I visited a national robotics institute that buys for its own and several university laboratories by open tender. They need a dexterous five-finger robotic hand, right side, for teleoperation and grasping research, with objects made for people. They want 120 a year. The tender measures sample hands against the figures below.

- Movement: 20 joints, 14 of them driven independently. The fingers must fan apart for round objects and lie side by side for flat ones. The thumb must meet the index finger's pad.
- Force: hold 2 kg in a wrap grip. With the digit straight, press 10 N at the middle of every fingertip pad for a few seconds. The palm takes a push of 60 N.
- Speed: the four fingers close from straight to a fist in 1.5 s, empty.
- Emergency stop: it cuts the motor supply. A held object should stay held, and the joint positions must not be lost.
- Size: at most 250 mm from mounting face to longest fingertip. The palm, without the thumb, is at most 100 mm wide and 60 mm thick. Mass is at most 1 kg.
- Mounting: the arm's adapter has a 10 mm pilot, four M3 screws and one 2 mm dowel on a 19 mm circle. Nothing of the hand may sit behind it.
- Supply: 12 V for the motors, 44 W continuous and 10 A for short peaks. A second 12 V supply stays on through a stop. Commands come over RS-485.
- Use: dry rooms, about 500 grasps a day. Cloth and rope are among the objects, and the gripping side must not catch them.
- Upkeep: the laboratories' technicians must be able to change a finger on the bench with hand tools.

## Design

**1. What the figures ask of the joints**

The fingertip load governs the joints. At the pad's middle, 10 N acts 77 mm from the index knuckle and 110 mm from the thumb's lift axis, so these need 0.77 and 1.1 N m. Two kilograms shared by four fingers is 5 N each. At about 40 mm that is 0.2 N m a knuckle. The palm push gives 60 N × 89 mm = 5.3 N m at the arm's face.

**2. Fourteen drives for twenty joints**

Every finger gets a driven spread and a driven knuckle, which makes eight. The thumb gets four. The last two bend the middle joints of index and middle finger, which pinch against the thumb. Links drive the other six joints.

Motors in the ring and little finger lose. A 12 mm finger round a 10.1 mm motor pocket leaves walls of 0.95 mm. Fixing the spread of those two fingers would free drives, but the hand could then not fan fully.

**3. Two layers of motors in the palm**

All motors are 12 V gearmotors, 12 × 10 × 29 mm. Side by side, four knuckle drives in frames of 13.4 mm and four spread drives in housings of 12.8 mm take 105 mm, more than the 100 mm allowed. So the knuckle motors lie in front of a milled chassis and the spread motors behind it. The palm is 46 mm thick, or 54.5 mm from the guard of the thumb's swing wheel to the cable ties.

Index and middle finger carry their own motor in a first segment 16 mm wide. Three more lie in the thumb's box.

**4. Worms where a joint must stay put**

Ten axes use a single-start worm of module 0.7 and 6 mm pitch diameter. Its lead angle is atan(0.7/6) = 6.7°. The mesh alone locks above a friction of tan 6.7° × cos 25° = 0.11, and with the drag of its bearings from less; I assume 0.14 for greased bronze. Spur gears waste less but run back without a brake.

The price is an assumed efficiency of 31%. At the 0.5 A limit the 210:1 motor gives 0.156 N m, so 14 teeth give 0.156 × 14 × 0.31 = 0.68 N m.

The thumb root's worm thrusts with 1.19 N m / 7 mm = 170 N. The floor of a bronze cup takes it on 8 mm², at 21 MPa. The motor's shaft slips into the worm and carries no thrust.

**5. Ball screws at the knuckles**

A ring or little knuckle drives three joints, so its effective lever is 60.4 + 0.94 × 33.9 + 0.64 × 15.9 = 102 mm, and 10 N needs 1.02 N m. A worm wheel would need 18 teeth at 0.6 A. It would then turn at 53°/s and take 1.7 s for 90°, which is too slow.

A 4 × 1 mm ball screw with a 50:1 motor gives 0.0517 × 2π × 5 × 0.68 = 1.10 N m at its current limit, and idles at 124°/s. A bronze slider on two guide rods pulls a push rod with a ball at each end, so the finger can spread. The slider has 11.3 mm of travel. The worst case, a stout finger at 90° with 25° of spread, uses 11.0 mm.

The screw pulls 1.28 N m / 5.8 mm = 220 N, on a thrust bearing rated at 830 N static. The knuckles run on 3 mm or 2 mm dowels in greased bronze.

The screw does not lock. I accept that for force and speed, but not for a held object; see the check against the brief.

**6. Force at the pad, drive by drive**

| Drive | Peak torque, N m | At pad middle, N |
|---|---|---|
| Index, middle knuckle | 1.28 | 16.5 |
| Index, middle outer joints | 0.68 | 14.8 |
| Ring, little knuckle | 1.10 | 10.7 |
| Thumb lift | 1.19 | 10.8 |
| Thumb middle joint | 0.82 | 25 |
| Thumb tip joint | 0.82 | 31 |
| Thumb swing, sideways | 1.19 | 9.4 |
| Index spread, sideways | 0.68 | 7.7 |

The 10 N is asked of the pad, not sideways. The thumb's tip drive reacts on the box, so the middle joint's drive carries the force only over the 33.5 mm of its own segment.

**7. A thumb that turns its pad to the fingers**

The thumb swings 90° about an axis along the hand and lifts from 10° to 70° about a second one. That second axis is canted by 22°, which turns the pad toward the fingers. One bent stainless yoke, 3 mm thick, joins both axes. Dowels in it stop the swing at its outer end and the lift at both ends.

**8. Gripping faces without open gears**

Hoods cover the wheels in the two fingers and at the thumb's middle joint. Each leaves a slot for its link. Another hood covers the thumb's side of the swing wheel in the palm's recess. The bracket's own guard ends 2.5 mm past that wheel's axis, and alone would leave the last 5 mm of the wheel bare. Two M1.6 screws hold the hood to the side of the bracket. The thumb's box passes it at an estimated 0.9 mm, the dowel that stops the swing passes 0.35 mm beneath it, and the leads bow clear of it as drawn; the rest of the swing is to be tried. Fingertips are silicone, moulded round a spigot with a cross hole that keys them. Palm and thumb box carry NBR pads.

**9. Wires, boards and the stop**

Two driver boards carry seven current-limited bridges each. A controller board takes the two supplies and RS-485. The logic supply keeps the encoders counting through a stop. After power-up each axis homes on a hard stop.

Leads that flex are tied at both ends of the moving span, so solder joints and plugs take no pull.

**Making, at 120 hands a year**

- Chassis, segments, thumb box and frames: 6061-T6, milled and anodised. Bush seats and worm bores need machining anyway, so a casting would save little.
- Covers, hoods and lead anchor: printed PA12. Ducts and saddles come without moulds.
- Worms: 42CrMo4, hardened and ground. Shafts: the same steel, turned and ground.
- Wheels, bushes, cups, plugs: phosphor bronze, turned; wheels are then hobbed.
- Links: 2 mm nickel silver, laser cut, eyes reamed 0.02 mm over their pins.
- Yoke: laser cut, bent once, bored after bending.
- Bought: gearmotors, ball screws, bearings, rod ends, dowels, screws, connectors.

**Assembly**

1. Press the spread bushes into the chassis; fit the spread worms and wheels.
2. Build each finger, pin it to its screw drive on the bench, and put both in from the palm side.
3. Fix it with two M2 screws, and clamp the spread wheel with its end screw.
4. Fit wrist stub, recess liner and palm plate.
5. Screw on the thumb with its bracket; tie its leads.
6. Fit boards, then spread motors, then plugs.
7. Fit heel shell, back cover and side strips.

A finger leaves by the same three screws. The covers, the thumb, the leads and whatever lies over those screws come off first.

**Check against the brief**

- 20 joints, 14 drives: met.
- Fanning: 48.5° between index and little finger as drawn; side by side, parallel fingers lie 1.3 to 2.5 mm apart. Both met. Neighbours collide unless they lean together, so the controller must keep them apart.
- Thumb to index: within the joint ranges; quality of contact to be tested.
- 10 N at the pads: 10.7 N at the weakest, on assumed efficiencies; to be tested. At the very end of a ring or little fingertip it falls to 9.2 N. At continuous current those pads press with 3.8 N.
- 2 kg: 0.2 N m a knuckle, or 0.26 with the linked joints of ring and little finger, against 0.39 continuous. At 90° the rod's shorter lever leaves about 0.28, a thin margin, so torque and slip are to be tested.
- 60 N on the palm: at the arm, 5.3 N m over screw rows 13.4 mm apart is 400 N on two M3 screws. Between stub and chassis, 60 N × 73 mm over 12.5 mm is 350 N on two more. That is at most 200 N a screw, and even a stainless M3 of class A2-70 yields only at 2.3 kN. Met at the screws; strength and give of the printed plate to be tested.
- Fist in 1.5 s: 90° / 68°/s = 1.3 s at idle speed; to be tested.
- Object held through a stop: missed in part. The worms hold at the assumed friction, which has to be proved greased and under vibration, but the knuckles can be prised open, so an object may drop. Before release each knuckle drive needs a brake that closes when the motor supply is cut and can be opened by hand; its room in the palm is still to be found, so the model lacks it.
- Positions kept through a stop: met, as the encoders run on the logic supply.
- Size: 227 mm long, 89 mm wide, 54.5 mm thick, against 250, 100 and 60 mm; met.
- Mass: estimated at 800 g without the knuckles' brakes, against 1 kg; to be weighed with them.
- Mounting: a 10 mm bore, four M3 threads and a 2 mm dowel hole on a 19 mm circle; met, with nothing behind the adapter.
- Commands: RS-485 enters through the same inlet as the supplies; met.
- Dry rooms: no seals needed, and all that slides or meshes is greased; met.
- Supply: 14 × 0.25 A × 12 V + 1.2 W = 43 W, peak 7.6 A; met without the knuckles' brakes, whose current has to be worked out, as only 0.8 W is left.
- Cloth and rope: the wheels in fingers and thumb are hooded, and so is the thumb's side of the swing wheel in the palm's recess, but the link slots are open; to be tested.
- 500 grasps a day: to be tested, once the buyer has said for how many years. The motors have brushes, and the wheels need a hob sunk in radially. One fed along the axis leaves straight flanks that touch on a small spot until they bed in, which adds backlash.
- Finger change: hand tools suffice, but it is a long job; time to be tested.
- Tightest clearance: the thumb passes its swing housing at an estimated 0.1 mm when fully in at its lowest lift. Before release the tolerances of yoke, shims and bearings have to be added up, here and for the dowel under the printed hood; if they exceed the gap, housing or hood must be cut back. Then to be checked on the first hand.
- Cost: not costed.

design.py (build123d, millimetres) builds the pieces and their assembly, and ends with product, the parts list, where each made piece names the folder of its shop programs. Its other words: bodies: what moves as one, the first standing still; joins: how the copies of a body hold; joints: a tree, each at 0 in the pose drawn; flexible: thin and springy; stops: copies that meet at the end of a range; loops: pins that close a linkage; couples: gears, screws, belts and cables; cables: drawn only; order: each copy with the way it comes from, and how far; show: about six seconds of the product at work; stands: false if it is held, hung or bolted down; mounted: what a wall, door or bench holds; part_of: the larger machine; yearly: how many are made in a year; spec: the ratings, loads, sizes and flows of such a product; drives: what moves each axis; tools: tool points with their payload. Part 1 of 4:

FILE: design.py
"""A right robot hand with 20 joints and 14 drives."""

import math
from collections import defaultdict
from functools import cache
from typing import NamedTuple

from build123d import *


# Finger pieces have X along the finger, Y toward its pad and Z along its hinges, with the origin on the hinge nearest the palm.
# Palm pieces are built in place: x toward the thumb, y toward the back of the hand, z toward the fingers.


class Bearing(NamedTuple):
    bore: float
    outside: float
    width: float
    flange_d: float
    flange: float

    @property
    def seat(self):
        return self.outside - PRESS / 2

    @property
    def slip(self):
        return self.outside + PRESS / 2


class Bush(NamedTuple):
    pin: float
    seat: float
    length: float  # under the flange
    flange_d: float
    flange: float


class Wheel(NamedTuple):
    teeth: int
    face: float
    setback: float  # along the worm, from the motor's face to the wheel's axis
    reach: float  # and on to the plug

    @property
    def plug(self):
        return self.setback + self.reach

    @property
    def outside(self):
        return MODULE * (self.teeth + 2)

    @property
    def room(self):
        return self.outside + 0.25


class Finger(NamedTuple):
    x: float  # spread axis
    z: float
    stout: bool
    spread: float
    spread_range: tuple
    mcp: float
    pip: float = 0
    worm_lean: float = 0  # of the spread motor


# ---- Pose and ranges
FINGERS = {
    "index": Finger(26, 122.5, True, 23, (-15, 25), 35, 25, 30),
    "middle": Finger(2.5, 131, True, 7, (-20, 25), 35, 16, 19),
    "ring": Finger(-15.7, 121.2, False, -6, (-26, 15), 10, 0, 10),
    "little": Finger(-29.5, 109, False, -25.5, (-26, 4), 4, 0, 10),
}
FLEX = 90  # knuckles and middle joints
SWING_RANGE, LIFT_RANGE, IP_RANGE = (0, 90), (10, 70), (0, 80)
LIFT, THUMB_MCP, THUMB_IP = 20, 1, 13

# ---- Fits and small parts
PLAY, RUN, PRESS = 0.03, 0.02, 0.02  # of slip fits, of reamed bronze on ground steel, and of tight holes
BUSH_PLAY = 0.05  # of a loose bush; 0.03 to 0.04 is left once it is pressed in and its m6 dowel is through
STOP_GAP = 0.05  # between the end of a range and its stop
EDGE = 0.5  # chamfer along the segments
LEAD_IN = 0.3
MF105, AXIAL_ROOM = Bearing(5, 10, 4, 11.6, 0.8), 0.3  # flanged miniature ball bearings; one of a pair floats, with this room under its flange
JOINT_BUSH, SLEEVE, SPREAD_BUSH = Bush(3, 4.5, 2.1, 5.6, 0.7), Bush(2, 3, 5.8, 3.4, 2.2), Bush(6, 7.5, 4, 9, 0.7)  # greased bronze, for 400 N at a knuckle
LINK_PIN, ROD_PIN = 1.5, 2  # DIN 6325 hardened dowels
LINK_T, LINK_EYE, LINK_BAR, LINK_Z = 2, 1.8, 1.7, 1.95  # a link fills the gap between tongue and fork
CLEAR = {1.6: 1.8, 2: 2.4, 3: 3.4}  # ISO 273 clearance holes
SHIM, FINE_PITCH, RELIEF = 0.5, 0.5, 1.3

# ---- Gearmotors of the N20 size with an encoder
MOTOR_W, MOTOR_T, GEARBOX_L, CAN_L, ENCODER_T, CAP_D, CAP_L = 12, 10, 9, 15, 1, 9, 4
BOSS_D, BOSS_L, MOTOR_SHAFT, MOTOR_SHAFT_L, LEAD_OFFSET = 4, 0.6, 3, 4.5, 5.3
MOTOR_L = GEARBOX_L + CAN_L + ENCODER_T + CAP_L
FLOAT = 0.05  # round a motor: its pocket takes the torque, and its shaft only turns what it drives
SOCKET_FROM, SOCKET_TO, CHIP_ROOM = 0.9, 5, 0.5  # the bore for that shaft in a worm or a screw

# ---- Worm drives
MODULE, PRESSURE, BACKLASH, WORM_PITCH_D = 0.7, 25, 0.04, 6  # 25 degrees gives thick roots, and 14 teeth without undercut
WORM_LEAD = math.pi * MODULE
HELIX = math.degrees(math.atan(MODULE / WORM_PITCH_D))
FINGER_WHEEL, TIP_WHEEL, ROOT_WHEEL = Wheel(14, 4, 8.5, 5.2), Wheel(17, 3.4, 9, 5.3), Wheel(20, 4, 9.5, 5.6)
THROAT_W = 2.6  # over this width the flanks wrap round the worm
WORM_BUSH, CUP_FLOOR, CUP_HOLE = Bush(5, 7, 2.4, 8.2, 0.6), 0.7, 3.4  # a bronze cup; its floor takes a grasp's thrust, 170 N on 8 mm2
WORM_WALL, WORM_RELIEF, WORM_SHOULDER, JOURNAL_D, JOURNAL_L = 3.1, 1.6, 4, 2, 2
PLUG_D, PLUG_L, SPANNER_D, SPANNER_PCD, SPANNER_DEPTH = 9, 2.5, 1.2, 5.5, 1.2
GUARD_GAP, GUARD_T = 0.4, 1  # of the hoods over the wheels in the gripping faces
FLAT = 0.5  # depth of the flat on every shaft
SPREAD_Y, SPREAD_SEAT, SPREAD_FRONT, END_SCREW, END_TAP = 22.6, 5, -1.2, 2.5, 7.5
SPREAD_SHIM, SPREAD_FLOAT = 0.3, 0.1  # the shim is picked from 0.1 to 0.5, in steps of 0.05, to leave this end float or up to 0.05 less
LUG_HALF_W, CHEEK_L = 6.4, 5

# ---- Ball screw drives
SCREW_D, SCREW_LEAD, SCREW_COLLAR_D, SCREW_COLLAR_L, NUT_D, NUT_L, RING_NUT_D, RING_NUT_L = 4, 1, 6, 0.8, 8, 10, 8, 1.8
THRUST_BORE, THRUST_D, THRUST_T = 5, 10, 4  # thrust ball bearing F5-10M, 830 N static, for a grasp's 220 N
SCREW_BUSH = Bush(THRUST_BORE, 6.5, 1.4, 7.6, 0.5)  # centres the screw, and takes its thrust when the finger opens
FRAME_W, FRAME_FLOOR, FRAME_GAP, FRAME_TOP, FRAME_BASE, FRAME_FRONT = 13.4, 1.6, 23.3, 2.5, 4.9, -7
FRAME_SCREWS, PILOT_D, PILOT_L = (9.6, 22.4), 5, 1.4
ROOF_FRONT, ROD_WAY_W, ROD_WAY_END, ROD_WAY_R = -6.3, 5.8, -2, 1.5  # the mouth of the way is rounded for the rod end of a spread finger
GUIDE_D, GUIDE_L, GUIDES = 2, 28, ((-4.9, -4.6), (4.9, -4.6))
SLIDER_L, BALL_Y, CLEVIS = 11.5, -7.8, (2.8, 5)
ROD_END_D, ROD_END_L, ROD_END_TAP, BALL_D = 5.5, 8, 4.5, 4
BALL_W, BALL_NECK, BALL_COLLAR = 5.5, 2.5, 3.2  # its collars fill the clevis at either end of a rod, and let the eye lean 22 degrees

# ---- Stout fingers
STOUT_RISE, STOUT_PIP, STOUT_MIDDLE = 11, (41, 2.5), 18
STOUT_W, STOUT_BLOCK_W, STOUT_MIDDLE_W, STOUT_DISTAL_W = 16, 19, 21, 14.8
STOUT_PAD, STOUT_BACK, STOUT_FORK, STOUT_KNUCKLE, STOUT_TONGUE = 7.8, -11.6, 10.8, 5.3, 9.2
STOUT_CRANK, STOUT_LUGS = (4.8, 5.8), (3, 3.8)  # the crank pin, and the inner corner of the lugs beside its ball
GUARD_SEAM, GUARD_FLOOR, GUARD_PIN = 28.5, 3, (31.5, 5.4)
STOUT_LINK = ((4.5, -6), (4.5, 65))  # radius and angle of the pins about PIP and DIP
STOUT_LINK_Z, STOUT_NOSE = 2.6, 6.1
STOUT_CAP, STOUT_WINDOW_W, STOUT_SEAM = 11, 13, 10
COVER_T, COVER_END, COVER_TAB, COVER_SCREWS = 1, 37, 3.6, ((14, -6.5), (14, 6.5), (28, -6.5), (28, 6.5))  # over the motor in the first segment
COVER_HOLE = 2  # ISO 273 coarse, since the cover is printed
STOUT_TIP_ROWS = ((0, -6.1, 6.1, 7.4, 5), (5, -5.6, 5.9, 7, 4), (10, -5, 4.8, 6.3, 3.2), (13, -4.2, 3, 5.3, 2.8), (14.6, -3, 0.8, 3.8, 2.5), (15, -2, -0.6, 2.4, 2.2))

# ---- Slim fingers
SLIM_RISE, SLIM_PROXIMAL, SLIM_MIDDLE = 10.5, 26.5, 18
SLIM_W, SLIM_R, SLIM_DISTAL_R, SLIM_PAD = 12, 5.8, 6.2, 7
TONGUE_W, FORK_W = 3.6, 8.2  # of the slim joints and the thumb's last
SLIM_CRANK = (4.2, 5)
SLIM_LINKS = (((4, -31), (4, 59)), ((4, -21), (4.8, 78)))
SLIM_CAP = 8.5
SLIM_TIP_ROWS = ((0, -5.6, 6.2, 6, 5), (4, -5.5, 6.3, 6.4, 3.6), (8, -5.1, 5.6, 6.2, 2.9), (11.5, -4.3, 3.8, 5.2, 2.5), (13.4, -3.1, 1.4, 3.7, 2.3), (14, -1.8, -0.4, 2, 2.1))
BLOCK_BACK, BLOCK_WINDOW, BLOCK_WINDOW_W, BLOCK_FRONT, BLOCK_UNDER = -6, (1.3, 9.3), 9.6, 10.5, 4
BLOCK_REBATE = 1  # along the lower edge that swings past the next finger's drive frame
SPIGOT_L, SPIGOT_Y, SPIGOT_W, SPIGOT_HOLE, CORNER = 9, (-2.7, 1.7), 7, 2.4, 1.6  # the core of each tip pad

# ---- Thumb
SWING_AT, LIFT_AT, CANT = (-1, -10.5), (14, -31.5, 43), 22
BOX_W, LID_T, BOX_REAR, BOX_FRONT, BOX_BOTTOM = 24, 13, -9, 58, -17
BOX_TOP = ((-9, 9), (40, 12.8))
THUMB_MCP_AT, THUMB_PROXIMAL, THUMB_W = (50.5, 11), 33.5, 16
THUMB_MOTOR_Z, THUMB_CRANK, THUMB_CHEEK, THUMB_NECK = 5.75, (3.7, 50), 9.85, 3.3
THUMB_BACK, THUMB_EDGE, THUMB_CAP = -7.4, 1, 19
THUMB_BODY = ((8.6, -8.8, 1.2), (30.4, -6.6, 1.2), (27.4, -2.8, 3), (27.2, 6.4, 1.2), (9, 6, 1.2), (9.4, -4.4, 3))
THUMB_TIP_ROWS = ((0, -6.4, 6.4, 8, 4.5), (4, -6, 6.2, 7.6, 3.4), (8, -5.4, 5, 6.7, 2.7), (11.5, -4.5, 2.9, 5.1, 2.3), (13.4, -3.3, 0.6, 3.2, 2.1), (14, -2.2, -1, 1.3, 2))
BOX_SCREWS, BOX_DOWELS = ((9.4, 8.3), (38, 10.3), (53.5, -12.3)), ((25, 9.9), (49.6, -8.6))
NOTCH, VENT_AT, VENT_D = (15.5, -9.2, 2), (24, -8), 1.5  # the notch's inner corner
BOX_DOWEL_DEPTH, LEAD_SLOT_AT, LEAD_SLOT, GROMMET_LIP = 3.5, (9.3, 1), (4.4, 9.2), 0.6  # a motor's plug passes the slot
LIFT_STOP, STOP_DEPTH, SWING_STOP_Y = (8.3, 40), 1.7, -6  # dowels in the yoke
PAD_PEGS, PAD_T, PAD_L, PAD_W, PEG_D = ((3, 5.5), (32, -5.5)), 1.8, 47.5, 22, 2.4
RIDGE, RIDGE_T, RIDGE_SCREW, RIDGE_TAP = (48, 53), 2.6, (50.2, 5.5), 4.4  # along the roof; the foot of the guard, with a screw into each half of the box
SHAFT_FLANGE_D, SHAFT_FLANGE_T, SHAFT_PCD, SHAFT_SCREWS, SHAFT_EYE = 14, 1.5, 10, 6, (2.5, 1)  # the eye is the hollow in the middle of the flange
YOKE_T, YOKE_BEND, YOKE_Z, YOKE_X, YOKE_TOP = 3, 3, 21, (4, 24), 8.5
EAR_R, BRACKET_SCREWS, BRACKET_DOWELS = 6.6, ((-0.5, 29), (-0.5, 44)), ((3.2, 33), (-3, 39.5))
SWING_GUARD_SEAT, SWING_GUARD_FOOT, SWING_GUARD_SCREWS, SWING_GUARD_TAP = SWING_AT[0] + EAR_R, (-1.6, 6), ((0.2, 30), (4, 30)), 3.5  # on the side of the bracket; screws are (y, z)

# ---- Palm; outlines are corners (x, z, radius)
PALM = ((-14.5, 14.5, 2), (19, 14.5, 2), (23, 20.5, 5), (32, 30.5, 15), (38, 45, 12), (38, 108, 20), (40.6, 123.5, 7), (28, 135, 12), (14, 136.8, 6),
        (8, 139, 7), (-3.5, 139, 7), (-9, 131.5, 4), (-23, 129.5, 7), (-27, 119.5, 3), (-38, 115.5, 7), (-38, 45, 12), (-32, 31, 15), (-19.5, 21, 6))
HALF_W, WALL, GAP = 38, 1.6, 0.2
CHASSIS_Y, PLATE_Y, RIM_Y, DECK_Y, FOOT_Y, LUG_Y, BACK_Y, RIM_W = 7, 10, 14, 16.5, 23, 28.5, 30.5, 2
PAD_Y, FACE_Y, APRON_Y, HEEL_Y = -15.5, -14, -12.3, -9  # depths
SEAM_Z, SHOULDER_Z = 55.5, 106.5
PLATE_TOP = ((38, 106.5), (13.5, 106.5), (13.5, 115.5), (-7, 115.5), (-9, 112.5), (-22.3, 112.5), (-22.3, 97.5), (-38, 96))
CREASE = ((-38, 67.5), (-23, 76.5), (-11, 83), (-1, 84.5), (21, 82), (38, 85.5))
PAD_LINES = (89, 93.5)
APRON = ((35, 95), (35, 114), (14.5, 122.5), (12.5, 125.3), (-7, 127.3), (-8.4, 122.6), (-21.8, 121.6), (-22.5, 111.7), (-38, 106.5), (-38, 95))
APRON_T = 1  # the rod ends and the base blocks move behind it
PLATE_RIBS, RIB_Z = (-6.5, 14), (60, 104)  # stand on the chassis and carry a grasp to it
RECESS_AT, RECESS_R, HEEL_SPLIT, HEEL_CREASE = (-1, 33.5), 15, (1.5, 11), ((-36, 54), (-18, 48))
HEEL_SCREWS, LINER_SCREW = ((-16.5, 43.5), (-14.6, 21)), (23, 29)
RECESS_RIM, HEEL_STEP, HEEL_POCKET = 1.2, 0.6, ((-19.4, 37, 1), (-9, 46.6, 0.5), (-19.4, 46.6, 2))  # the rim round the recess, and the three-cornered hollow round the upper screw
RECESS_SILL, RECESS_SIDE = 33.5, 29.5  # of the opening behind the thumb
SIDE_SCREWS, SIDE_SCREW_Y, STRIP_Y = (98, 62, 49.5), 10.2, (-7, 20)
LEFT_STRIP = ((-40.2, 99, 1), (-42.8, 99, 1.2), (-44.6, 80, 40), (-44.6, 62, 40), (-43, 44, 15), (-37.4, 30.5, 20), (-28.5, 21.5, 0.9), (-27, 23.2, 0.9), (-35.2, 32, 20), (-40.6, 45, 15), (-40, 64, 40))
RIGHT_STRIP = ((39.6, 100, 20), (38.5, 111, 0.7), (40.3, 111.3, 0.7), (41.8, 99, 20), (44.6, 84, 15), (43.6, 66, 40), (42.6, 44, 15), (37, 30.5, 20), (28.5, 21.5, 0.9), (27, 23.2, 0.9), (35, 32, 20), (40.4, 45, 15))
BACK_SCREWS = ((-5, 83), (32, 92), (-22.5, 28.5), (31.5, 43), (16.3, 115))
DUCTS, DUCT_W, DUCT_RISE = ((2.5, 88, 139), (26, 92, 135.4)), 2.2, 2  # in the back cover, for the leads of the finger motors: x, start and mouth
STUB_AT, STUB_D, STUB_H, STUB_R = (5, 10.5), 27, 16.3, 2
STUB_PCD, STUB_SCREWS, STUB_DOWELS, ARM_SCREWS, ARM_DOWEL, FOOT_TOP = 19, (0, 90, 180), (45, 135), (45, 135, 225, 315), 270, 24
STUB_BORE, STUB_COUNTERBORE = 10, 6.4
STUB_MARK_D, STUB_MARK_Z, STUB_MARK_DEPTH = 4, 12, 1.5  # a dimple on the palm's side

# ---- Boards
BOARD_CORNER, BOARD_HOLE = 1.5, 2.2
BOARD_T, DRIVER_SIZE, CONTROLLER_SIZE = 1, (33, 35), (26, 20)
DRIVER_HOLES, CONTROLLER_HOLES = ((13.5, -14.5), (-13.5, 14.5)), ((-10.5, 0), (10.5, -7.5))
DRIVERS_AT, CONTROLLER_AT = ((-17.2, 61), (17.2, 71)), (13, 36.5)
MOTOR_PLUGS = (((0, -5.3), 0), ((11, -5.3), 0), ((-11, 1.8), 0), ((11, 1.8), 0), ((-11, 8.9), 0), ((0, 8.5), 180), ((11, 8.9), 0))  # place and turn
LINK_PLUGS, SUPPLY_PLUG, INLET_PLUG = (((-5, -6.3), 0), ((9.3, 2.7), 90)), (3, 14.7), (-1, 3)
MOTOR_WAYS, LINK_WAYS, SOCKET_T, SOCKET_H, MATED_H = 6, 10, 2.9, 4.25, 6.3  # JST SH, top entry
INLET_SIZE, INLET_WINDOW = (10.9, 6, 8.6), (-7, 7, -4.5, 7.5)  # Molex Nano-Fit 2 x 4, and the room for its plug's latch
GROMMET_D, GROMMETS = 10, ((-23, 37), (14, 50))  # a motor's plug passes the holes

# ---- Leads; each span that flexes is tied to a saddle at both ends
LEAD_D, RIBBON_T = 1.4, 1
TIE_W, TIE_T, TIE_HEAD, TIE_STAND = 1.8, 0.8, (3, 2.4, 3.2), 1.8  # cable ties of the smallest size, and how far they stand from a saddle's root
SADDLE_W, SADDLE_T, SADDLE_EAR = {1: 3, 3: 4.6}, 1.6, 0.6  # for one lead and for three
RECESS_TIE, RECESS_TIE_WAY = (12, 1.6, 46.6), (-0.4, -0.8, -0.45)  # aims the thumb's leads down, so that they bow clear of the palm plate


# ---- Sketch and feature helpers

def polar(radius, angle, about=(0, 0)):
    return about[0] + radius * math.cos(math.radians(angle)), about[1] + radius * math.sin(math.radians(angle))


def joined(corners):
    """A face from corners (in, middle, out); the middle of a sharp corner is None."""
    edges = []
    for (start, middle, end), following in zip(corners, corners[1:] + corners[:1]):
        if middle is not None:
            edges.append(Edge.make_three_point_arc(start, middle, end))
        if (following[0] - end).length > 1e-6:
            edges.append(Edge.make_line(end, following[0]))
    face = Face(Wire(edges))
    return face if face.normal_at().Z > 0 else -face


def rounded(*points):
    """A polygon through (x, y) or (x, y, corner radius)."""
    corners = []
    for k, point in enumerate(points):
        here, radius = Vector(*point[:2]), point[2] if len(point) > 2 else 0
        back, on = ((Vector(*points[i % len(points)][:2]) - here).normalized() for i in (k - 1, k + 1))
        half = math.acos(back.dot(on)) / 2
        leg = radius / math.tan(half)
        corners.append((here + back * leg, here + (back + on).normalized() * (radius / math.sin(half) - radius) if radius else None, here + on * leg))
    return joined(corners)


def wrapped(*circles):
    """The outline of a band laid anticlockwise round circles (x, y, radius); a negative radius is a hollow, 0 a corner."""
    normals = [math.atan2(b[1] - a[1], b[0] - a[0]) - math.acos((a[2] - b[2]) / math.dist(a[:2], b[:2])) for a, b in zip(circles, circles[1:] + circles[:1])]
    corners = []
    for k, (x, y, radius) in enumerate(circles):
        turn = (normals[k] - normals[k - 1]) % math.tau if radius > 0 else -((normals[k - 1] - normals[k]) % math.tau)
        start, middle, end = (Vector(*polar(radius, math.degrees(normals[k - 1] + turn * f), (x, y))) for f in (0, 0.5, 1))
        corners.append((start, middle if radius else None, end))
    return joined(corners)


def oblong(x0, x1, y0, y1, radius=0):
    return rounded((x0, y0, radius), (x1, y0, radius), (x1, y1, radius), (x0, y1, radius))


def arch(centre, radius, bottom):
    return wrapped((*centre, radius), (centre[0] - radius, bottom, 0), (centre[0] + radius, bottom, 0))


def discs(diameter, *centres):
    return [Face(Wire.make_circle(diameter / 2, Plane((*centre, 0)))) for centre in centres]


def tight(diameter):
    return diameter - PRESS


def d_shape(diameter, play=0):
    """The section of a shaft with its flat toward +X."""
    radius, flat = (diameter + play) / 2, (diameter + play) / 2 - FLAT
    half = math.sqrt(radius**2 - flat**2)
    return joined([(Vector(flat, half), Vector(-radius, 0), Vector(flat, -half))])


def along(axis, sketch, start, end, mode=Mode.ADD):
    """Extrudes a sketch in the other two coordinates from start to end along "X", "Y" or "Z"."""
    plane = {"X": Plane.YZ.offset(start), "Y": Plane.XZ.offset(-start), "Z": Plane.XY.offset(start)}[axis]
    faces = [face for shape in (sketch if isinstance(sketch, list) else [sketch]) for face in shape.faces()]
    extrude([plane * face for face in faces], amount=end - start, dir=getattr(Axis, axis).direction, mode=mode)


def cut(axis, sketch, start, end):
    along(axis, sketch, start, end, Mode.SUBTRACT)


def turned(*profile, mode=Mode.ADD):
    """Revolves (radius, z) corners about Z."""
    revolve(Plane.XZ * rounded(*profile), Axis.Z, mode=mode)


def bore_from(start, way, diameter, depth):
    """A flat-bottomed hole from a point along a direction."""
    with Locations(Plane(start, z_dir=way)):
        Cylinder(diameter / 2, depth, align=(Align.CENTER, Align.CENTER, Align.MIN), mode=Mode.SUBTRACT)


def lead_in(mouth, way, diameter):
    with Locations(Plane(mouth, z_dir=way)):
        Cone(diameter / 2 + LEAD_IN, diameter / 2 - LEAD_IN, 2 * LEAD_IN, align=(Align.CENTER, Align.CENTER, Align.MIN), mode=Mode.SUBTRACT)


def bush_seats(bush, width, *centres):
    """Bores through a tongue, with a lead-in from both sides."""
    cut("Z", discs(bush.seat, *centres), -width / 2, width / 2)
    for centre in centres:
        for side in (-1, 1):
            lead_in((*centre, side * width / 2), (0, 0, -side), bush.seat)


def pin_seats(pin, width, *centres):
    """Tight holes through a fork, with a lead-in on the side that the dowel comes from."""
    cut("Z", discs(tight(pin), *centres), -width / 2, width / 2)
    for centre in centres:
        lead_in((*centre, width / 2), (0, 0, -1), tight(pin))


def square_pocket(x0, x1, y0, y1, *square, radius=RELIEF):
    """A milled pocket; the corners at each x in square are relieved, so that a square part seats against that end."""
    inset = 0.7 * radius
    return [oblong(x0, x1, y0, y1, radius), *discs(2 * radius, *((x + (inset if x == x0 else -inset), y) for x in square for y in (y0 + inset, y1 - inset)))]


def tie_place(at, way_out, to_saddle):
    """The middle of a cable tie: Z along the leads toward the span that flexes, Y toward the saddle."""
    return Location(Plane(at, x_dir=Vector(to_saddle).cross(Vector(way_out)), z_dir=way_out))


def saddle(tie, leads, length):
    """The tongue that leads are tied to; its ears keep the tie on, and its end is rounded for the leads."""
    half, near, far, ear, end = SADDLE_W[leads] / 2, LEAD_D / 2, LEAD_D / 2 + SADDLE_T, TIE_W / 2 + 0.1, TIE_W / 2 + 1.2
    for start, width in ((-length, half), (ear, half + SADDLE_EAR)):
        extrude(tie * (Plane.YZ * rounded((near, start), (far, start), (far, end), (near, end, 1))), amount=width, both=True)


def side_edges(part, *sides):
    """The rims of the outermost flat faces across Z."""
    faces = part.faces().filter_by(Plane.XY).group_by(Axis.Z)
    return [edge for side in sides or (0, -1) for face in faces[side] for edge in face.outer_wire().edges()]


def centre_distance(wheel):
    return (MODULE * wheel.teeth + WORM_PITCH_D) / 2


def link_length(span, pins):
    return math.dist(polar(*pins[0]), polar(*pins[1], (span, 0)))


def link_angle(span, pins, angle):
    """How far a crossed link bends the outer joint when the inner one is bent by angle."""
    x, y = polar(pins[0][0], pins[0][1] - angle, (-span, 0))
    reach, radius = math.hypot(x, y), pins[1][0]
    opening = math.acos((reach**2 + radius**2 - link_length(span, pins) ** 2) / (2 * reach * radius))
    return math.degrees(math.atan2(y, x) % math.tau - opening) - pins[1][1]


# ---- Worms, wheels and shafts; a worm's z starts at the face of its motor

WORM_ROOT, WORM_TIP = WORM_PITCH_D / 2 - 1.25 * MODULE, WORM_PITCH_D / 2 + MODULE
WORM_CHAMFER, HUB_CHAMFER, NECK_R, WORM_ROOM = 0.6, 0.15, WORM_ROOT - 0.05, PLUG_D / 2 + 0.1
HUB_FROM, HUB_TO = WORM_WALL - WORM_BUSH.length + CUP_FLOOR, WORM_WALL + WORM_BUSH.flange + 0.2
THREAD_Z = HUB_TO + WORM_RELIEF


def worm_gap(radius):
    """Half the width of the worm's groove."""
    return WORM_LEAD / 4 + (radius - WORM_PITCH_D / 2) * math.tan(math.radians(PRESSURE))


def worm_ends(wheel):
    """Where the thread, the shoulder and the journal end."""
    return wheel.plug - 0.6, wheel.plug - RUN, wheel.plug + JOURNAL_L


@cache
def make_worm(wheel):
    """One start, right hand; the groove crosses +X at z = 0. Its hub runs in a bronze cup, its journal in the plug."""
    outside, hub, journal, (end, shoulder, tip) = WORM_TIP + 0.1, WORM_BUSH.pin / 2, JOURNAL_D / 2, worm_ends(wheel)
    section = Plane.XZ * rounded((WORM_ROOT, -worm_gap(WORM_ROOT)), (outside, -worm_gap(outside)), (outside, worm_gap(outside)), (WORM_ROOT, worm_gap(WORM_ROOT)))
    groove = sweep(section, Helix(WORM_LEAD, WORM_LEAD, WORM_PITCH_D / 2), is_frenet=True)
    with BuildPart() as worm:
        turned((0, THREAD_Z), (WORM_TIP - WORM_CHAMFER, THREAD_Z), (WORM_TIP, THREAD_Z + WORM_CHAMFER), (WORM_TIP, end - WORM_CHAMFER), (WORM_TIP - WORM_CHAMFER, end), (0, end))
        for turn in range(math.floor(THREAD_Z / WORM_LEAD) - 1, math.ceil(end / WORM_LEAD) + 1):
            add(Pos(0, 0, turn * WORM_LEAD) * groove, mode=Mode.SUBTRACT)
        turned((0, HUB_FROM), (hub - HUB_CHAMFER, HUB_FROM), (hub, HUB_FROM + HUB_CHAMFER), (hub, HUB_TO), (NECK_R, HUB_TO), (NECK_R, THREAD_Z), (0, THREAD_Z))
        turned((0, end), (WORM_SHOULDER / 2, end), (WORM_SHOULDER / 2, shoulder), (journal, shoulder), (journal, tip - 0.2), (journal - 0.2, tip), (0, tip))
        cut("Z", d_shape(MOTOR_SHAFT, PLAY), 0, SOCKET_TO)
        cut("Z", discs(MOTOR_SHAFT - FLAT, (-FLAT / 2, 0)), SOCKET_TO, SOCKET_TO + CHIP_ROOM)
    return worm.part


@cache
def make_worm_plug():
    """Carries the worm's journal; it is screwed in with thread lock until the worm has no end float."""
    r, bore = PLUG_D / 2, (JOURNAL_D + BUSH_PLAY) / 2
    with BuildPart() as plug:
        turned((bore, 0), (r, 0), (r, PLUG_L - LEAD_IN), (r - LEAD_IN, PLUG_L), (bore, PLUG_L))
        cut("Z", discs(SPANNER_D, (-SPANNER_PCD / 2, 0), (SPANNER_PCD / 2, 0)), PLUG_L - SPANNER_DEPTH, PLUG_L)
    return plug.part


def worm_bores(face, forward, wheel):
    """The cup's seat and the plug's thread, in line from the face of a motor."""
    face, forward = Vector(face), Vector(forward)
    bore_from(face - forward, forward, WORM_BUSH.seat, wheel.plug)
    bore_from(face + forward * (wheel.plug - 1.5), forward, PLUG_D, PLUG_L + 3)


def wheel_section(teeth, shift):
    """Involute teeth, the first on +X, whose flanks are those of a rack that stands further out by shift."""
    pitch = MODULE * teeth / 2
    base, root, tip = pitch * math.cos(math.radians(PRESSURE)), pitch - 1.25 * MODULE, pitch + MODULE
    involute = lambda r: math.degrees(math.tan(a := math.acos(min(base / r, 1))) - a)
    half = lambda r: 90 / teeth + math.degrees((shift * math.tan(math.radians(PRESSURE)) - BACKLASH / 2) / pitch) + involute(pitch) - involute(r)
    corners = []
    for k in range(teeth):
        for side, radii in ((-1, (root, (root + tip) / 2, tip)), (1, (tip, (root + tip) / 2, root))):
            corners.append(tuple(Vector(*polar(r, k * 360 / teeth + side * half(r))) for r in radii))
    return joined(corners)


def worm_wheel(wheel, hub_d, hub, bore, pin=None):
    """A right-hand throated wheel about z = 0, with a hub from hub[0] to hub[1]. It runs bare, in MoS2 gear grease."""
    half, throat, worm = wheel.face / 2, THROAT_W / 2, WORM_PITCH_D / 2
    twist = math.degrees(math.tan(math.radians(HELIX)) / (MODULE * wheel.teeth / 2))
    section = lambda z: Pos(0, 0, z) * Rot(0, 0, twist * z) * wheel_section(wheel.teeth, worm - math.sqrt(worm**2 - min(abs(z), throat) ** 2))
    with BuildPart() as part:
        for heights in ((-half, -throat), (-throat, 0, throat), (throat, half)):
            loft([section(z) for z in heights])
        along("Z", discs(hub_d, (0, 0)), *hub)
        cut("Z", bore, *hub)
        if pin:
            cut("Z", discs(tight(ROD_PIN), pin), *hub)
    return part.part


SPREAD_SHOULDER = DECK_Y + SPREAD_BUSH.flange + SPREAD_FLOAT
SPREAD_HUB = (7.6, (SPREAD_SHOULDER - SPREAD_Y, FINGER_WHEEL.face / 2))
PIP_HUB = (4.6, (JOINT_BUSH.flange + 0.05 - STOUT_FORK / 2, STOUT_FORK / 2 - JOINT_BUSH.flange - 0.05))
ROOT_SPAN = BOX_W / 2 - MF105.width  # half the room between the bearings of a thumb shaft
ROOT_HUB = (6.4, (THUMB_MOTOR_Z - ROOT_SPAN, THUMB_MOTOR_Z + ROOT_SPAN))
TIP_HUB = (4.6, (-TIP_WHEEL.face / 2, THUMB_CHEEK - JOINT_BUSH.flange - THUMB_MOTOR_Z - 0.05))


@cache
def make_spread_wheel():
    return worm_wheel(FINGER_WHEEL, *SPREAD_HUB, d_shape(SPREAD_SEAT, RUN))


@cache
def make_pip_wheel():
    return worm_wheel(FINGER_WHEEL, *PIP_HUB, d_shape(JOINT_BUSH.pin, -PRESS))


@cache
def make_thumb_root_wheel():
    return worm_wheel(ROOT_WHEEL, *ROOT_HUB, d_shape(MF105.bore, RUN))


@cache
def make_thumb_tip_wheel():
    return worm_wheel(TIP_WHEEL, *TIP_HUB, discs(JOINT_BUSH.pin + RUN, (0, 0)), (THUMB_CRANK[0], 0))


CLAMP_GAP = 0.3  # a shaft ends this far inside what its end screw clamps
SPREAD_END = SPREAD_Y + FINGER_WHEEL.face / 2 - CLAMP_GAP
SPREAD_FLATS = ((SPREAD_FRONT, -BLOCK_BACK), (SPREAD_SHOULDER, SPREAD_END))


@cache
def make_spread_shaft():
    """Pressed into the base block up to the journal; the wheel is clamped against the journal's other shoulder."""
    r, journal = SPREAD_SEAT / 2, SPREAD_BUSH.pin / 2
    with BuildPart() as shaft:
        turned((0, SPREAD_FRONT), (r - LEAD_IN, SPREAD_FRONT), (r, SPREAD_FRONT + LEAD_IN), (r, -BLOCK_BACK), (journal, -BLOCK_BACK), (journal, SPREAD_SHOULDER - 0.15), (journal - 0.15, SPREAD_SHOULDER),
               (r, SPREAD_SHOULDER), (r, SPREAD_END - LEAD_IN), (r - LEAD_IN, SPREAD_END), (0, SPREAD_END))
        for flat in SPREAD_FLATS:
            cut("Z", oblong(r - FLAT, r, -r, r), *flat)
        cut("Z", discs(END_SCREW, (0, 0)), SPREAD_END - END_TAP, SPREAD_END)
    return shaft.part


@cache
def make_pip_shaft():
    r, end = JOINT_BUSH.pin / 2, STOUT_MIDDLE_W / 2
    with BuildPart() as shaft:
        turned((0, -end), (r - LEAD_IN, -end), (r, LEAD_IN - end), (r, end - LEAD_IN), (r - LEAD_IN, end), (0, end))
        cut("Z", oblong(r - FLAT, r, -r, r), -end, end)
    return shaft.part


STACK_L = YOKE_T + SHIM + BOX_W  # yoke, shim, inner ring, wheel and inner ring, which the end screw clamps together
SHAFT_L, SHAFT_FLAT = STACK_L - CLAMP_GAP, YOKE_T + SHIM + MF105.width - 0.2
SHAFT_HOLES = [polar(SHAFT_PCD / 2, 30 + k * 360 / SHAFT_SCREWS) for k in range(SHAFT_SCREWS)]


@cache
def make_thumb_shaft():
    """The flange bears on the yoke at z = 0."""
    r, flange = MF105.bore / 2, SHAFT_FLANGE_D / 2
    with BuildPart() as shaft:
        turned((0, -SHAFT_FLANGE_T), (flange - LEAD_IN, -SHAFT_FLANGE_T), (flange, LEAD_IN - SHAFT_FLANGE_T), (flange, 0), (r, 0), (r, SHAFT_L - LEAD_IN), (r - LEAD_IN, SHAFT_L), (0, SHAFT_L))
        cut("Z", oblong(r - FLAT, r, -r, r), SHAFT_FLAT, SHAFT_L)
        cut("Z", discs(CLEAR[1.6], *SHAFT_HOLES), -SHAFT_FLANGE_T, 0)
        bore_from((0, 0, -SHAFT_FLANGE_T), (0, 0, 1), *SHAFT_EYE)
        cut("Z", discs(END_SCREW, (0, 0)), SHAFT_L - END_TAP, SHAFT_L)
    return shaft.part


@cache
def make_bush(bush):
    """The flange bears at z = 0, and the next piece on the pin keeps it from creeping out."""
    bore, outside, flange, lead = (bush.pin + BUSH_PLAY) / 2, (bush.seat + PRESS) / 2, bush.flange_d / 2, 0.2
    with BuildPart() as part:
        turned((bore, -bush.length), (outside - lead, -bush.length), (outside, lead - bush.length), (outside, 0), (flange, 0), (flange, bush.flange), (bore, bush.flange))
    return part.part


@cache
def make_worm_cup():
    """The end of the worm's hub bears on its floor, and the motor's shaft passes through it."""
    floor = -WORM_BUSH.length
    with BuildPart() as cup:
        add(make_bush(WORM_BUSH))
        along("Z", discs(WORM_BUSH.pin + 0.5, (0, 0)), floor, floor + CUP_FLOOR)
        cut("Z", discs(CUP_HOLE, (0, 0)), floor, 0)
    return cup.part


# ---- Ball screw drive of a knuckle: z along the screw, from the motor's face

THRUST_Z = SOCKET_FROM + RING_NUT_L  # the thrust bearing stands on the ring nut
CRADLE_Z, SEAT_Z = THRUST_Z + 0.8, THRUST_Z + THRUST_T  # and bears under the floor here
FLOOR_Z = SEAT_Z + FRAME_FLOOR
ROOF_Z = FLOOR_Z + FRAME_GAP
FRAME_H, THRUST_WAY, THRUST_SEAT, NUT_WAY = ROOF_Z + FRAME_TOP, THRUST_D + 1.2, THRUST_D + 0.1, NUT_D + 0.5
GUIDE_FOOT = FRAME_H - 0.5 - GUIDE_L


@cache
def make_drive_frame():
    """The slider homes against its roof, and the base block, at the end of its spread, against its top."""
    half, cradle = FRAME_W / 2, MOTOR_T / 2 + FLOAT
    rod_way = ((half, FRAME_FRONT, 0), (half, ROOF_FRONT, 0), (ROD_WAY_W / 2, ROOF_FRONT, ROD_WAY_R), (ROD_WAY_W / 2, ROD_WAY_END, 0))
    with BuildPart() as frame:
        along("Y", oblong(-half, half, -GEARBOX_L, FRAME_H), FRAME_FRONT, CHASSIS_Y)
        along("Y", discs(PILOT_D - 0.05, *((0, z) for z in FRAME_SCREWS)), CHASSIS_Y, CHASSIS_Y + PILOT_L)
        cut("Y", oblong(-FRAME_W, FRAME_W, FLOOR_Z, ROOF_Z), FRAME_FRONT, FRAME_BASE)
        cut("Z", rounded(*rod_way, *((-x, y, r) for x, y, r in rod_way[::-1])), ROOF_Z, FRAME_H)  # way for the push rod
        cut("Z", [oblong(-FRAME_W, FRAME_W, -cradle, cradle), *discs(THRUST_WAY, (0, 0))], -GEARBOX_L, CRADLE_Z)
        cut("Z", discs(THRUST_SEAT, (0, 0)), CRADLE_Z, SEAT_Z)
        cut("Z", discs(SCREW_BUSH.seat, (0, 0)), SEAT_Z, FLOOR_Z)
        lead_in((0, 0, FLOOR_Z), (0, 0, -1), SCREW_BUSH.seat)
        cut("Z", discs(NUT_WAY, (0, 0)), ROOF_Z, FRAME_H)
        cut("Z", discs(tight(GUIDE_D), *GUIDES), CRADLE_Z - 1.2, FRAME_H)
        cut("Y", discs(2, *((0, z) for z in FRAME_SCREWS)), FRAME_BASE, CHASSIS_Y + PILOT_L)
    return frame.part


LIP_D = SCREW_COLLAR_D + 0.2


@cache
def make_slider():
    """z = 0 at the pin of the rod end. The ball nut is bonded in, and pulls against the lip."""
    (slot, ear), front, side, end = CLEVIS, BALL_Y - 2.2, FRAME_W / 2 - 0.1, SLIDER_L / 2
    half = ((4.8, FRAME_BASE - 0.15, 4), (side, -2.5, 3), (side, -6.1, 0.4), (ear, -6.5, 1.3), (ear, front, 0.5), (slot, front, 0), (slot, -4.85, 1.3))
    with BuildPart() as slider:
        along("Z", rounded(*half[::-1], *((-x, y, r) for x, y, r in half)), -end, end)
        cut("Z", oblong(-side, side, front, -6.1), 2.3, end)  # the rod leans here
        cut("Z", discs(LIP_D, (0, 0)) + discs(GUIDE_D + PLAY, *GUIDES), -end, end)
        cut("Z", discs(NUT_D + PLAY, (0, 0)), end - NUT_L, end)
        cut("X", discs(tight(ROD_PIN), (BALL_Y, 0)), -side, side)
        lead_in((ear + LEAD_IN, BALL_Y, 0), (-1, 0, 0), tight(ROD_PIN) + 2 * LEAD_IN)
        lead_in((ear, BALL_Y, 0), (-1, 0, 0), tight(ROD_PIN))
        cut("X", discs(tight(ROD_PIN) + 4 * LEAD_IN, (BALL_Y, 0)), ear + LEAD_IN, side)  # room for the countersink and the press's ram
    return slider.part


# ---- Fingers

def coupling_link(length, pin):
    neck = LINK_BAR / 2 + 1.5
    flare = math.sqrt((LINK_EYE + 1.5) ** 2 - neck**2) + 0.05
    with BuildPart() as link:
        along("Z", wrapped((0, 0, LINK_EYE), (flare, -neck, -1.5), (length - flare, -neck, -1.5), (length, 0, LINK_EYE), (length - flare, neck, -1.5), (flare, neck, -1.5)), 0, LINK_T)
        cut("Z", discs(pin + RUN, (0, 0), (length, 0)), 0, LINK_T)
    return link.part


@cache
def make_stout_link():
    return coupling_link(link_length(STOUT_MIDDLE, STOUT_LINK), LINK_PIN)


@cache
def make_slim_long_link():
    return coupling_link(link_length(SLIM_PROXIMAL, SLIM_LINKS[0]), ROD_PIN)


@cache
def make_slim_short_link():
    return coupling_link(link_length(SLIM_MIDDLE, SLIM_LINKS[1]), LINK_PIN)


@cache
def make_thumb_link():
    return coupling_link(THUMB_PROXIMAL, ROD_PIN)


def spread_seat(rise):
    """The tight bore for the spread shaft, with its flat toward the knuckle."""
    cut("Y", Pos(-rise, 0) * d_shape(SPREAD_SEAT, -PRESS), BLOCK_BACK, BLOCK_WINDOW[0])


STOUT_BLOCK_TOP, SLIM_BLOCK_TOP = -STOUT_PAD - 0.3, -SLIM_PAD - 0.3


@cache
def make_stout_block():
    half, bottom, (stem, window) = STOUT_BLOCK_W / 2, -STOUT_RISE - BLOCK_UNDER, BLOCK_WINDOW
    plan = ((BLOCK_BACK, half, 1), (9.8, half, 0.6), (9.8, 6.5, 2.5), (BLOCK_FRONT, 3, 6))
    with BuildPart() as block:
        along("X", rounded(*plan, *((y, -z, r) for y, z, r in plan[::-1])), bottom, STOUT_BLOCK_TOP)
        along("X", [oblong(6.8, 9.8, *sorted((side * (STOUT_W / 2 + 0.3), side * half)), 0.6) for side in (-1, 1)], STOUT_BLOCK_TOP, -5.6)  # horns beside the fork
        along("Z", wrapped((STOUT_BLOCK_TOP, BLOCK_BACK, 0), (-4.5, BLOCK_BACK + 1, 1), (0, 0, 3.4), (-5.2, stem + 1.6, -1.6), (STOUT_BLOCK_TOP, stem, 0)), -STOUT_TONGUE / 2, STOUT_TONGUE / 2)
        cut("X", oblong(stem, window, -STOUT_WINDOW_W / 2, STOUT_WINDOW_W / 2, 2.1), bottom, STOUT_BLOCK_TOP)
        bush_seats(JOINT_BUSH, STOUT_TONGUE, (0, 0))
        spread_seat(STOUT_RISE)
    return block.part


@cache
def make_slim_block():
    half, bottom, (stem, window), anchor = SLIM_W / 2, -SLIM_RISE - BLOCK_UNDER, BLOCK_WINDOW, polar(*SLIM_LINKS[0][0])
    with BuildPart() as block:
        along("X", oblong(BLOCK_BACK, BLOCK_FRONT, -half, half, 1), bottom, SLIM_BLOCK_TOP)
        cut("X", oblong(stem, BLOCK_FRONT, -SLIM_W, SLIM_W), bottom, -SLIM_RISE)
        cut("X", oblong(BLOCK_BACK, stem, half - BLOCK_REBATE, half), bottom, bottom + BLOCK_REBATE)
        along("Z", wrapped((SLIM_BLOCK_TOP, BLOCK_BACK, 0), (-4, BLOCK_BACK + 1, 1), (*anchor, 2.1), (0, 0, 3.4), (-4.5, stem + 1.6, -1.6), (SLIM_BLOCK_TOP, stem, 0)), -TONGUE_W / 2, TONGUE_W / 2)
        cut("X", oblong(stem, window, -BLOCK_WINDOW_W / 2, BLOCK_WINDOW_W / 2, 1.6), bottom, SLIM_BLOCK_TOP)
        bush_seats(SLEEVE, TONGUE_W, (0, 0))
        cut("Z", discs(tight(ROD_PIN), anchor), -half, half)
        spread_seat(SLIM_RISE)
    return block.part


PIP_MOTOR = (STOUT_PIP[0] - FINGER_WHEEL.setback, STOUT_PIP[1] - centre_distance(FINGER_WHEEL))
STOUT_ANCHOR = polar(*STOUT_LINK[0], STOUT_PIP)
STOUT_SLOT_END, PIP_END, PIP_WALL, COVER_TAP = 6.2, FINGER_WHEEL.reach + PLUG_L, PIP_MOTOR[1] + PLUG_D / 2 + 0.9, 5


@cache
def make_stout_proximal():
    half, fork, (pip_x, pip_y), (face, axis) = STOUT_W / 2, STOUT_FORK / 2, STOUT_PIP, PIP_MOTOR
    end, motor, (lug_x, lug_y) = pip_x + PIP_END, MOTOR_T / 2 + FLOAT, STOUT_LUGS
    with BuildPart() as segment:
        along("Z", wrapped((0, 0, STOUT_KNUCKLE), (6.5, STOUT_BACK + 3, 3), (end - 1, STOUT_BACK + 1, 1), (end - 1, PIP_WALL - 0.5, 1), (pip_x + 0.8, pip_y - 0.9, STOUT_KNUCKLE),
                           (pip_x - 1, STOUT_PAD - 4, 4), (STOUT_CRANK[0], STOUT_PAD - 2, 2)), -half, half)
        chamfer(side_edges(segment.part), EDGE)
        cut("Y", oblong(-10, STOUT_SLOT_END, -fork, fork, 2.1), STOUT_BACK, lug_y)
        cut("Y", oblong(-10, lug_x, -fork, fork, 2.1), lug_y, STOUT_PAD)
        cut("Y", oblong(0, 8.2, -CLEVIS[0], CLEVIS[0], 2.1), 2.4, STOUT_PAD)  # clevis for the rod end
        cut("Y", oblong(STOUT_SEAM - 0.55, STOUT_SEAM + 0.55, -STOUT_W, STOUT_W), STOUT_PAD - 0.3, STOUT_PAD)
        cut("Y", oblong(face + 1.2, end + 5, -fork, fork, 2.1), PIP_WALL, STOUT_PAD)  # room for the wheel
        cut("Y", oblong(GUARD_SEAM, pip_x, -fork, fork, 2.1), GUARD_FLOOR, STOUT_PAD)  # for its guard
        cut("Y", square_pocket(face + WORM_WALL, face + FINGER_WHEEL.plug, -fork, fork, face + WORM_WALL, radius=2.1), axis - WORM_ROOM, STOUT_PAD)  # for the worm
        cut("Y", square_pocket(-10, face, -motor, motor, face), STOUT_BACK, axis + MOTOR_W / 2 + FLOAT)  # and for the motor
        worm_bores((face, axis, 0), (1, 0, 0), FINGER_WHEEL)
        cut("Y", discs(1.6, *COVER_SCREWS), STOUT_BACK, STOUT_BACK + COVER_TAP)
        pin_seats(JOINT_BUSH.pin, STOUT_W, (0, 0))
        pin_seats(ROD_PIN, STOUT_W, STOUT_CRANK, GUARD_PIN)
        cut("Z", discs(JOINT_BUSH.seat, STOUT_PIP), -half, half)
        cut("Z", discs(tight(LINK_PIN), STOUT_ANCHOR), 0, half)
    return segment.part


@cache
def make_pip_guard():
    """Flush in the pad face behind, it arches over the wheel down to the worm's wall; only the link's slot stays open."""
    (x, y), half, inner, blend = STOUT_PIP, STOUT_FORK / 2 - GAP, FINGER_WHEEL.outside / 2 + GUARD_GAP, 3
    outer, foot, side = inner + GUARD_T, PIP_WALL + GAP, FINGER_WHEEL.face / 2 + GUARD_GAP
    toe = x - math.sqrt((outer + blend) ** 2 - (STOUT_PAD + blend - y) ** 2) - 0.05
    with BuildPart() as guard:
        along("Z", wrapped((x + outer, foot, 0), (x, y, outer), (toe, STOUT_PAD + blend, -blend), (toe - 1, STOUT_PAD, 0), (toe - 1, GUARD_FLOOR, 0), (x, GUARD_FLOOR, 0), (x, foot, 0)), -half, half)
        along("Y", oblong(GUARD_SEAM + GAP, x, -half, half, 2), GUARD_FLOOR, STOUT_PAD)
        cut("Z", arch(STOUT_PIP, inner, PIP_WALL), -side, side)
        cut("Z", arch(STOUT_PIP, JOINT_BUSH.flange_d / 2 + GUARD_GAP, PIP_WALL), -half, half)
        cut("Z", oblong(x - 0.5, x + 10, PIP_WALL, y + 10), side, half)  # way for the link
        cut("Z", discs(ROD_PIN + 0.1, GUARD_PIN), -half, half)
    return guard.part


COVER_Y, ENCODER_X = STOUT_BACK - COVER_T, PIP_MOTOR[0] - GEARBOX_L - CAN_L - ENCODER_T / 2
COVER_TIE = tie_place((ENCODER_X, COVER_Y - TIE_STAND, 0), (0, -1, 0), (1, 0, 0))


@cache
def make_motor_cover():
    """Lies on the back of the first segment. Its end wall holds the motor on the worm, and the lead leaves through its slot."""
    tail, slit = PIP_MOTOR[0] - MOTOR_L - 2 * FLOAT, LEAD_D / 2 + 0.1
    with BuildPart() as cover:
        along("Y", oblong(tail + 1.5, COVER_END, -STOUT_W / 2, STOUT_W / 2, 1), COVER_Y, STOUT_BACK)
        along("Z", rounded((tail + 2, COVER_Y), (tail + 2, STOUT_BACK), (tail, STOUT_BACK), (tail, STOUT_BACK + COVER_TAB), (tail - COVER_T, STOUT_BACK + COVER_TAB), (tail - COVER_T, COVER_Y, COVER_T)), -CAP_D / 2, CAP_D / 2)
        cut("Y", [oblong(0, ENCODER_X + LEAD_D / 2, -slit, slit), *discs(COVER_HOLE, *COVER_SCREWS)], COVER_Y, 0)
        saddle(COVER_TIE, 1, TIE_STAND)
    return cover.part


STOUT_BRIDGE, PIP_FLAT = (PIP_END + 0.02, STOUT_MIDDLE - STOUT_NOSE - 0.3), 180  # the shaft's flat faces away from a grasp's load

@cache
def make_stout_middle():
    """Straight, its bridge stops against the end of the first segment."""
    half, fork, (start, end), pad = STOUT_MIDDLE_W / 2, STOUT_W / 2 + 0.2, STOUT_BRIDGE, 6.2
    with BuildPart() as segment:
        along("Z", wrapped((0, 0, STOUT_KNUCKLE), (8, -4, 3.5), (STOUT_MIDDLE, 0, 3.6), (end - 1.5, pad - 2, 2), (start, pad - 2, 2)), -half, half)
        chamfer(side_edges(segment.part), EDGE)
        cut("Y", [*square_pocket(-10, start, -fork, fork, start, radius=1.6), oblong(end, STOUT_MIDDLE + 10, -fork, fork, 1.6)], -10, 10)
        cut("Y", oblong(0, STOUT_MIDDLE, STOUT_LINK_Z - 0.2, STOUT_LINK_Z + 3), -10, 4.4)  # way for the link
        cut("Z", Rot(0, 0, PIP_FLAT) * d_shape(JOINT_BUSH.pin, -PRESS), -half, half)
        pin_seats(JOINT_BUSH.pin, STOUT_MIDDLE_W, (STOUT_MIDDLE, 0))
    return segment.part


def spigot(start):
    """The core on which a tip pad is moulded; the silicone keys itself through the hole."""
    (back, pad), end, root = SPIGOT_Y, start + SPIGOT_L, CORNER + 0.1
    along("Z", rounded((start - 1, back - root), (start, back - root), (start, back, CORNER), (end, back, CORNER), (end, pad, CORNER), (start, pad, CORNER), (start, pad + root), (start - 1, pad + root)),
          -SPIGOT_W / 2, SPIGOT_W / 2)
    cut("Z", discs(SPIGOT_HOLE, (end - 4, (back + pad) / 2)), -SPIGOT_W / 2, SPIGOT_W / 2)


@cache
def make_stout_distal():
    half, (_, back, pad, *_) = STOUT_DISTAL_W / 2, STOUT_TIP_ROWS[0]
    with BuildPart() as segment:
        along("Z", wrapped((0, 0, STOUT_NOSE), (STOUT_CAP - 0.6, back + 0.6, 0.6), (STOUT_CAP - 0.6, pad - 0.6, 0.6)), -half, half)
        chamfer(side_edges(segment.part), EDGE)
        spigot(STOUT_CAP)
        cut("X", oblong(-10, 10, STOUT_LINK_Z - 0.3, STOUT_LINK_Z + LINK_T + 0.3), -10, 4)  # slot for the link
        cut("X", oblong(3.4, 12, -2, 1.2, 1.3), -10, 5)  # groove in the pad's side
        bush_seats(JOINT_BUSH, STOUT_DISTAL_W, (0, 0))
        cut("Z", discs(tight(LINK_PIN), polar(*STOUT_LINK[1])), STOUT_LINK_Z, half)
    return segment.part


SLIM_ANCHOR = polar(*SLIM_LINKS[1][0], (SLIM_PROXIMAL, 0))


@cache
def make_slim_proximal():
    half, fork, web_end = SLIM_W / 2, FORK_W / 2, SLIM_PROXIMAL - SLIM_R - 0.3
    with BuildPart() as segment:
        along("Z", wrapped((0, 0, SLIM_R), (SLIM_PROXIMAL, 0, SLIM_R), (web_end + 0.5, SLIM_R + 3, -3), (web_end - 4, SLIM_PAD - 3, 3), (SLIM_CRANK[0], SLIM_PAD - 2, 2)), -half, half)
        chamfer(side_edges(segment.part), EDGE)
        cut("Y", oblong(-10, SLIM_PROXIMAL + 10, -fork, fork), -10, 4.6)
        cut("Y", [oblong(-10, 1, -fork, fork, 1.6), oblong(-10, 7.6, -CLEVIS[0], CLEVIS[0], 1.6), oblong(web_end, SLIM_PROXIMAL + 10, -fork, fork, 1.6)], 0, 10)
        pin_seats(SLEEVE.pin, SLIM_W, (0, 0), (SLIM_PROXIMAL, 0), SLIM_CRANK)
        cut("Z", discs(tight(LINK_PIN), SLIM_ANCHOR), -half, 0)
    return segment.part


@cache
def make_slim_middle():
    half, tongue, start, end = SLIM_W / 2, TONGUE_W / 2, SLIM_R + 0.3, SLIM_MIDDLE - SLIM_DISTAL_R - 0.3
    with BuildPart() as segment:
        along("Z", wrapped((0, 0, SLIM_R), (SLIM_MIDDLE, 0, SLIM_R)), -tongue, tongue)
        along("Z", rounded((3.6, -SLIM_R), (SLIM_MIDDLE - 4.2, -SLIM_R), (end, -2.5, 3), (end, SLIM_R), (start, SLIM_R, 2.5), (start, -2.3, 3)), -half, half)
        cut("Z", rounded((2, -6), (6, -4), (14, 0), (14, 5.6), (2, 0.2)), -half, -tongue)  # way for the short link
        bush_seats(SLEEVE, TONGUE_W, (0, 0), (SLIM_MIDDLE, 0))
        cut("Z", discs(tight(ROD_PIN), polar(*SLIM_LINKS[0][1])), -half, half)
    return segment.part


def forked_distal(profile, width, radius, cap, crank, pin, edge):
    with BuildPart() as segment:
        along("Z", profile, -width / 2, width / 2)
        chamfer(side_edges(segment.part), edge)
        spigot(cap)
        cut("X", oblong(-12, 12, -FORK_W / 2, FORK_W / 2), -10, radius + 0.3)
        pin_seats(SLEEVE.pin, width, (0, 0))
        cut("Z", discs(tight(pin), polar(*crank)), -width / 2, 0)
    return segment.part


@cache
def make_slim_distal():
    _, back, pad, *_ = SLIM_TIP_ROWS[0]
    profile = wrapped((0, (back + pad) / 2, (pad - back) / 2), (SLIM_CAP - 0.6, back + 0.6, 0.6), (SLIM_CAP - 0.6, pad - 0.6, 0.6))
    return forked_distal(profile, SLIM_W, SLIM_R, SLIM_CAP, SLIM_LINKS[1][1], LINK_PIN, EDGE)


def pad_section(x, y0, y1, half, power):
    """A rounded section across X; power 2 is an ellipse, 5 nearly square."""
    full = lambda v: math.copysign(abs(v) ** (2 / power), v)
    points = [(x, (y0 + y1) / 2 + (y1 - y0) / 2 * full(c), half * full(s)) for c, s in (polar(1, 7.5 + 15 * k) for k in range(24))]
    return Face(Wire([Edge.make_spline(points, periodic=True, parameters=list(range(25)))]))


def pad_body(start, rows):
    return Solid.make_loft([pad_section(start + x, *rest).outer_wire() for x, *rest in rows])


def tip_pad(start, rows, core):
    with BuildPart() as pad:
        add(pad_body(start, rows))
        add(core, mode=Mode.SUBTRACT)
    return pad.part


@cache
def make_stout_pad():
    return tip_pad(STOUT_CAP, STOUT_TIP_ROWS, make_stout_distal())


@cache
def make_slim_pad():
    return tip_pad(SLIM_CAP, SLIM_TIP_ROWS, make_slim_distal())


# ---- Thumb; the box has the lift axis for its origin

LIFT_MOTOR = (ROOT_WHEEL.setback, -centre_distance(ROOT_WHEEL))
TIP_MOTOR = (THUMB_MCP_AT[0] - TIP_WHEEL.setback, THUMB_MCP_AT[1] - centre_distance(TIP_WHEEL))
BOX_SLOPE = math.degrees(math.atan2(BOX_TOP[1][1] - BOX_TOP[0][1], BOX_TOP[1][0] - BOX_TOP[0][0]))
BOX_ROOF = Pos(*BOX_TOP[0]) * Rot(0, 0, BOX_SLOPE)
PEG_DEPTH = 1.8


CHAMBER_Z, MOTOR_FLOOR, WORM_FLOOR = ROOT_SPAN + MF105.flange, THUMB_MOTOR_Z + MOTOR_T / 2 + FLOAT, THUMB_MOTOR_Z + WORM_ROOM
LIFT_FLOOR, MOTOR_WAY, WHEEL_WAY = THUMB_MOTOR_Z + MOTOR_W / 2 + FLOAT, MOTOR_SHAFT_L + 0.1, 1.1  # how far a motor is drawn back, and a wheel aside, to go in
SHAFT_WAY, MOTOR_RAISE = WORM_WALL - WORM_BUSH.length, 1.55  # a groove for the end of its shaft, down to the cup, shortens that way in the thumb
ANCHOR_LIP = (LEAD_SLOT[0], LEAD_SLOT[1] + 1.6)
LID_TIE = tie_place((LEAD_SLOT_AT[0] - 0.3, LEAD_SLOT_AT[1], -LID_T - TIE_STAND), (0, 0, -1), (1, 0, 0))


def slot(centre, size, grow=0):
    (x, y), (w, h) = centre, (side / 2 + grow for side in size)
    return wrapped((x, y + w - h, w), (x, y + h - w, w)) if h > w else discs(2 * w, centre)[0]


def ridge_screw(side):
    """On the roof, with Z out of it."""
    return BOX_ROOF * Pos(RIDGE_SCREW[0], 0, side * RIDGE_SCREW[1]) * Rot(-90, 0, 0)
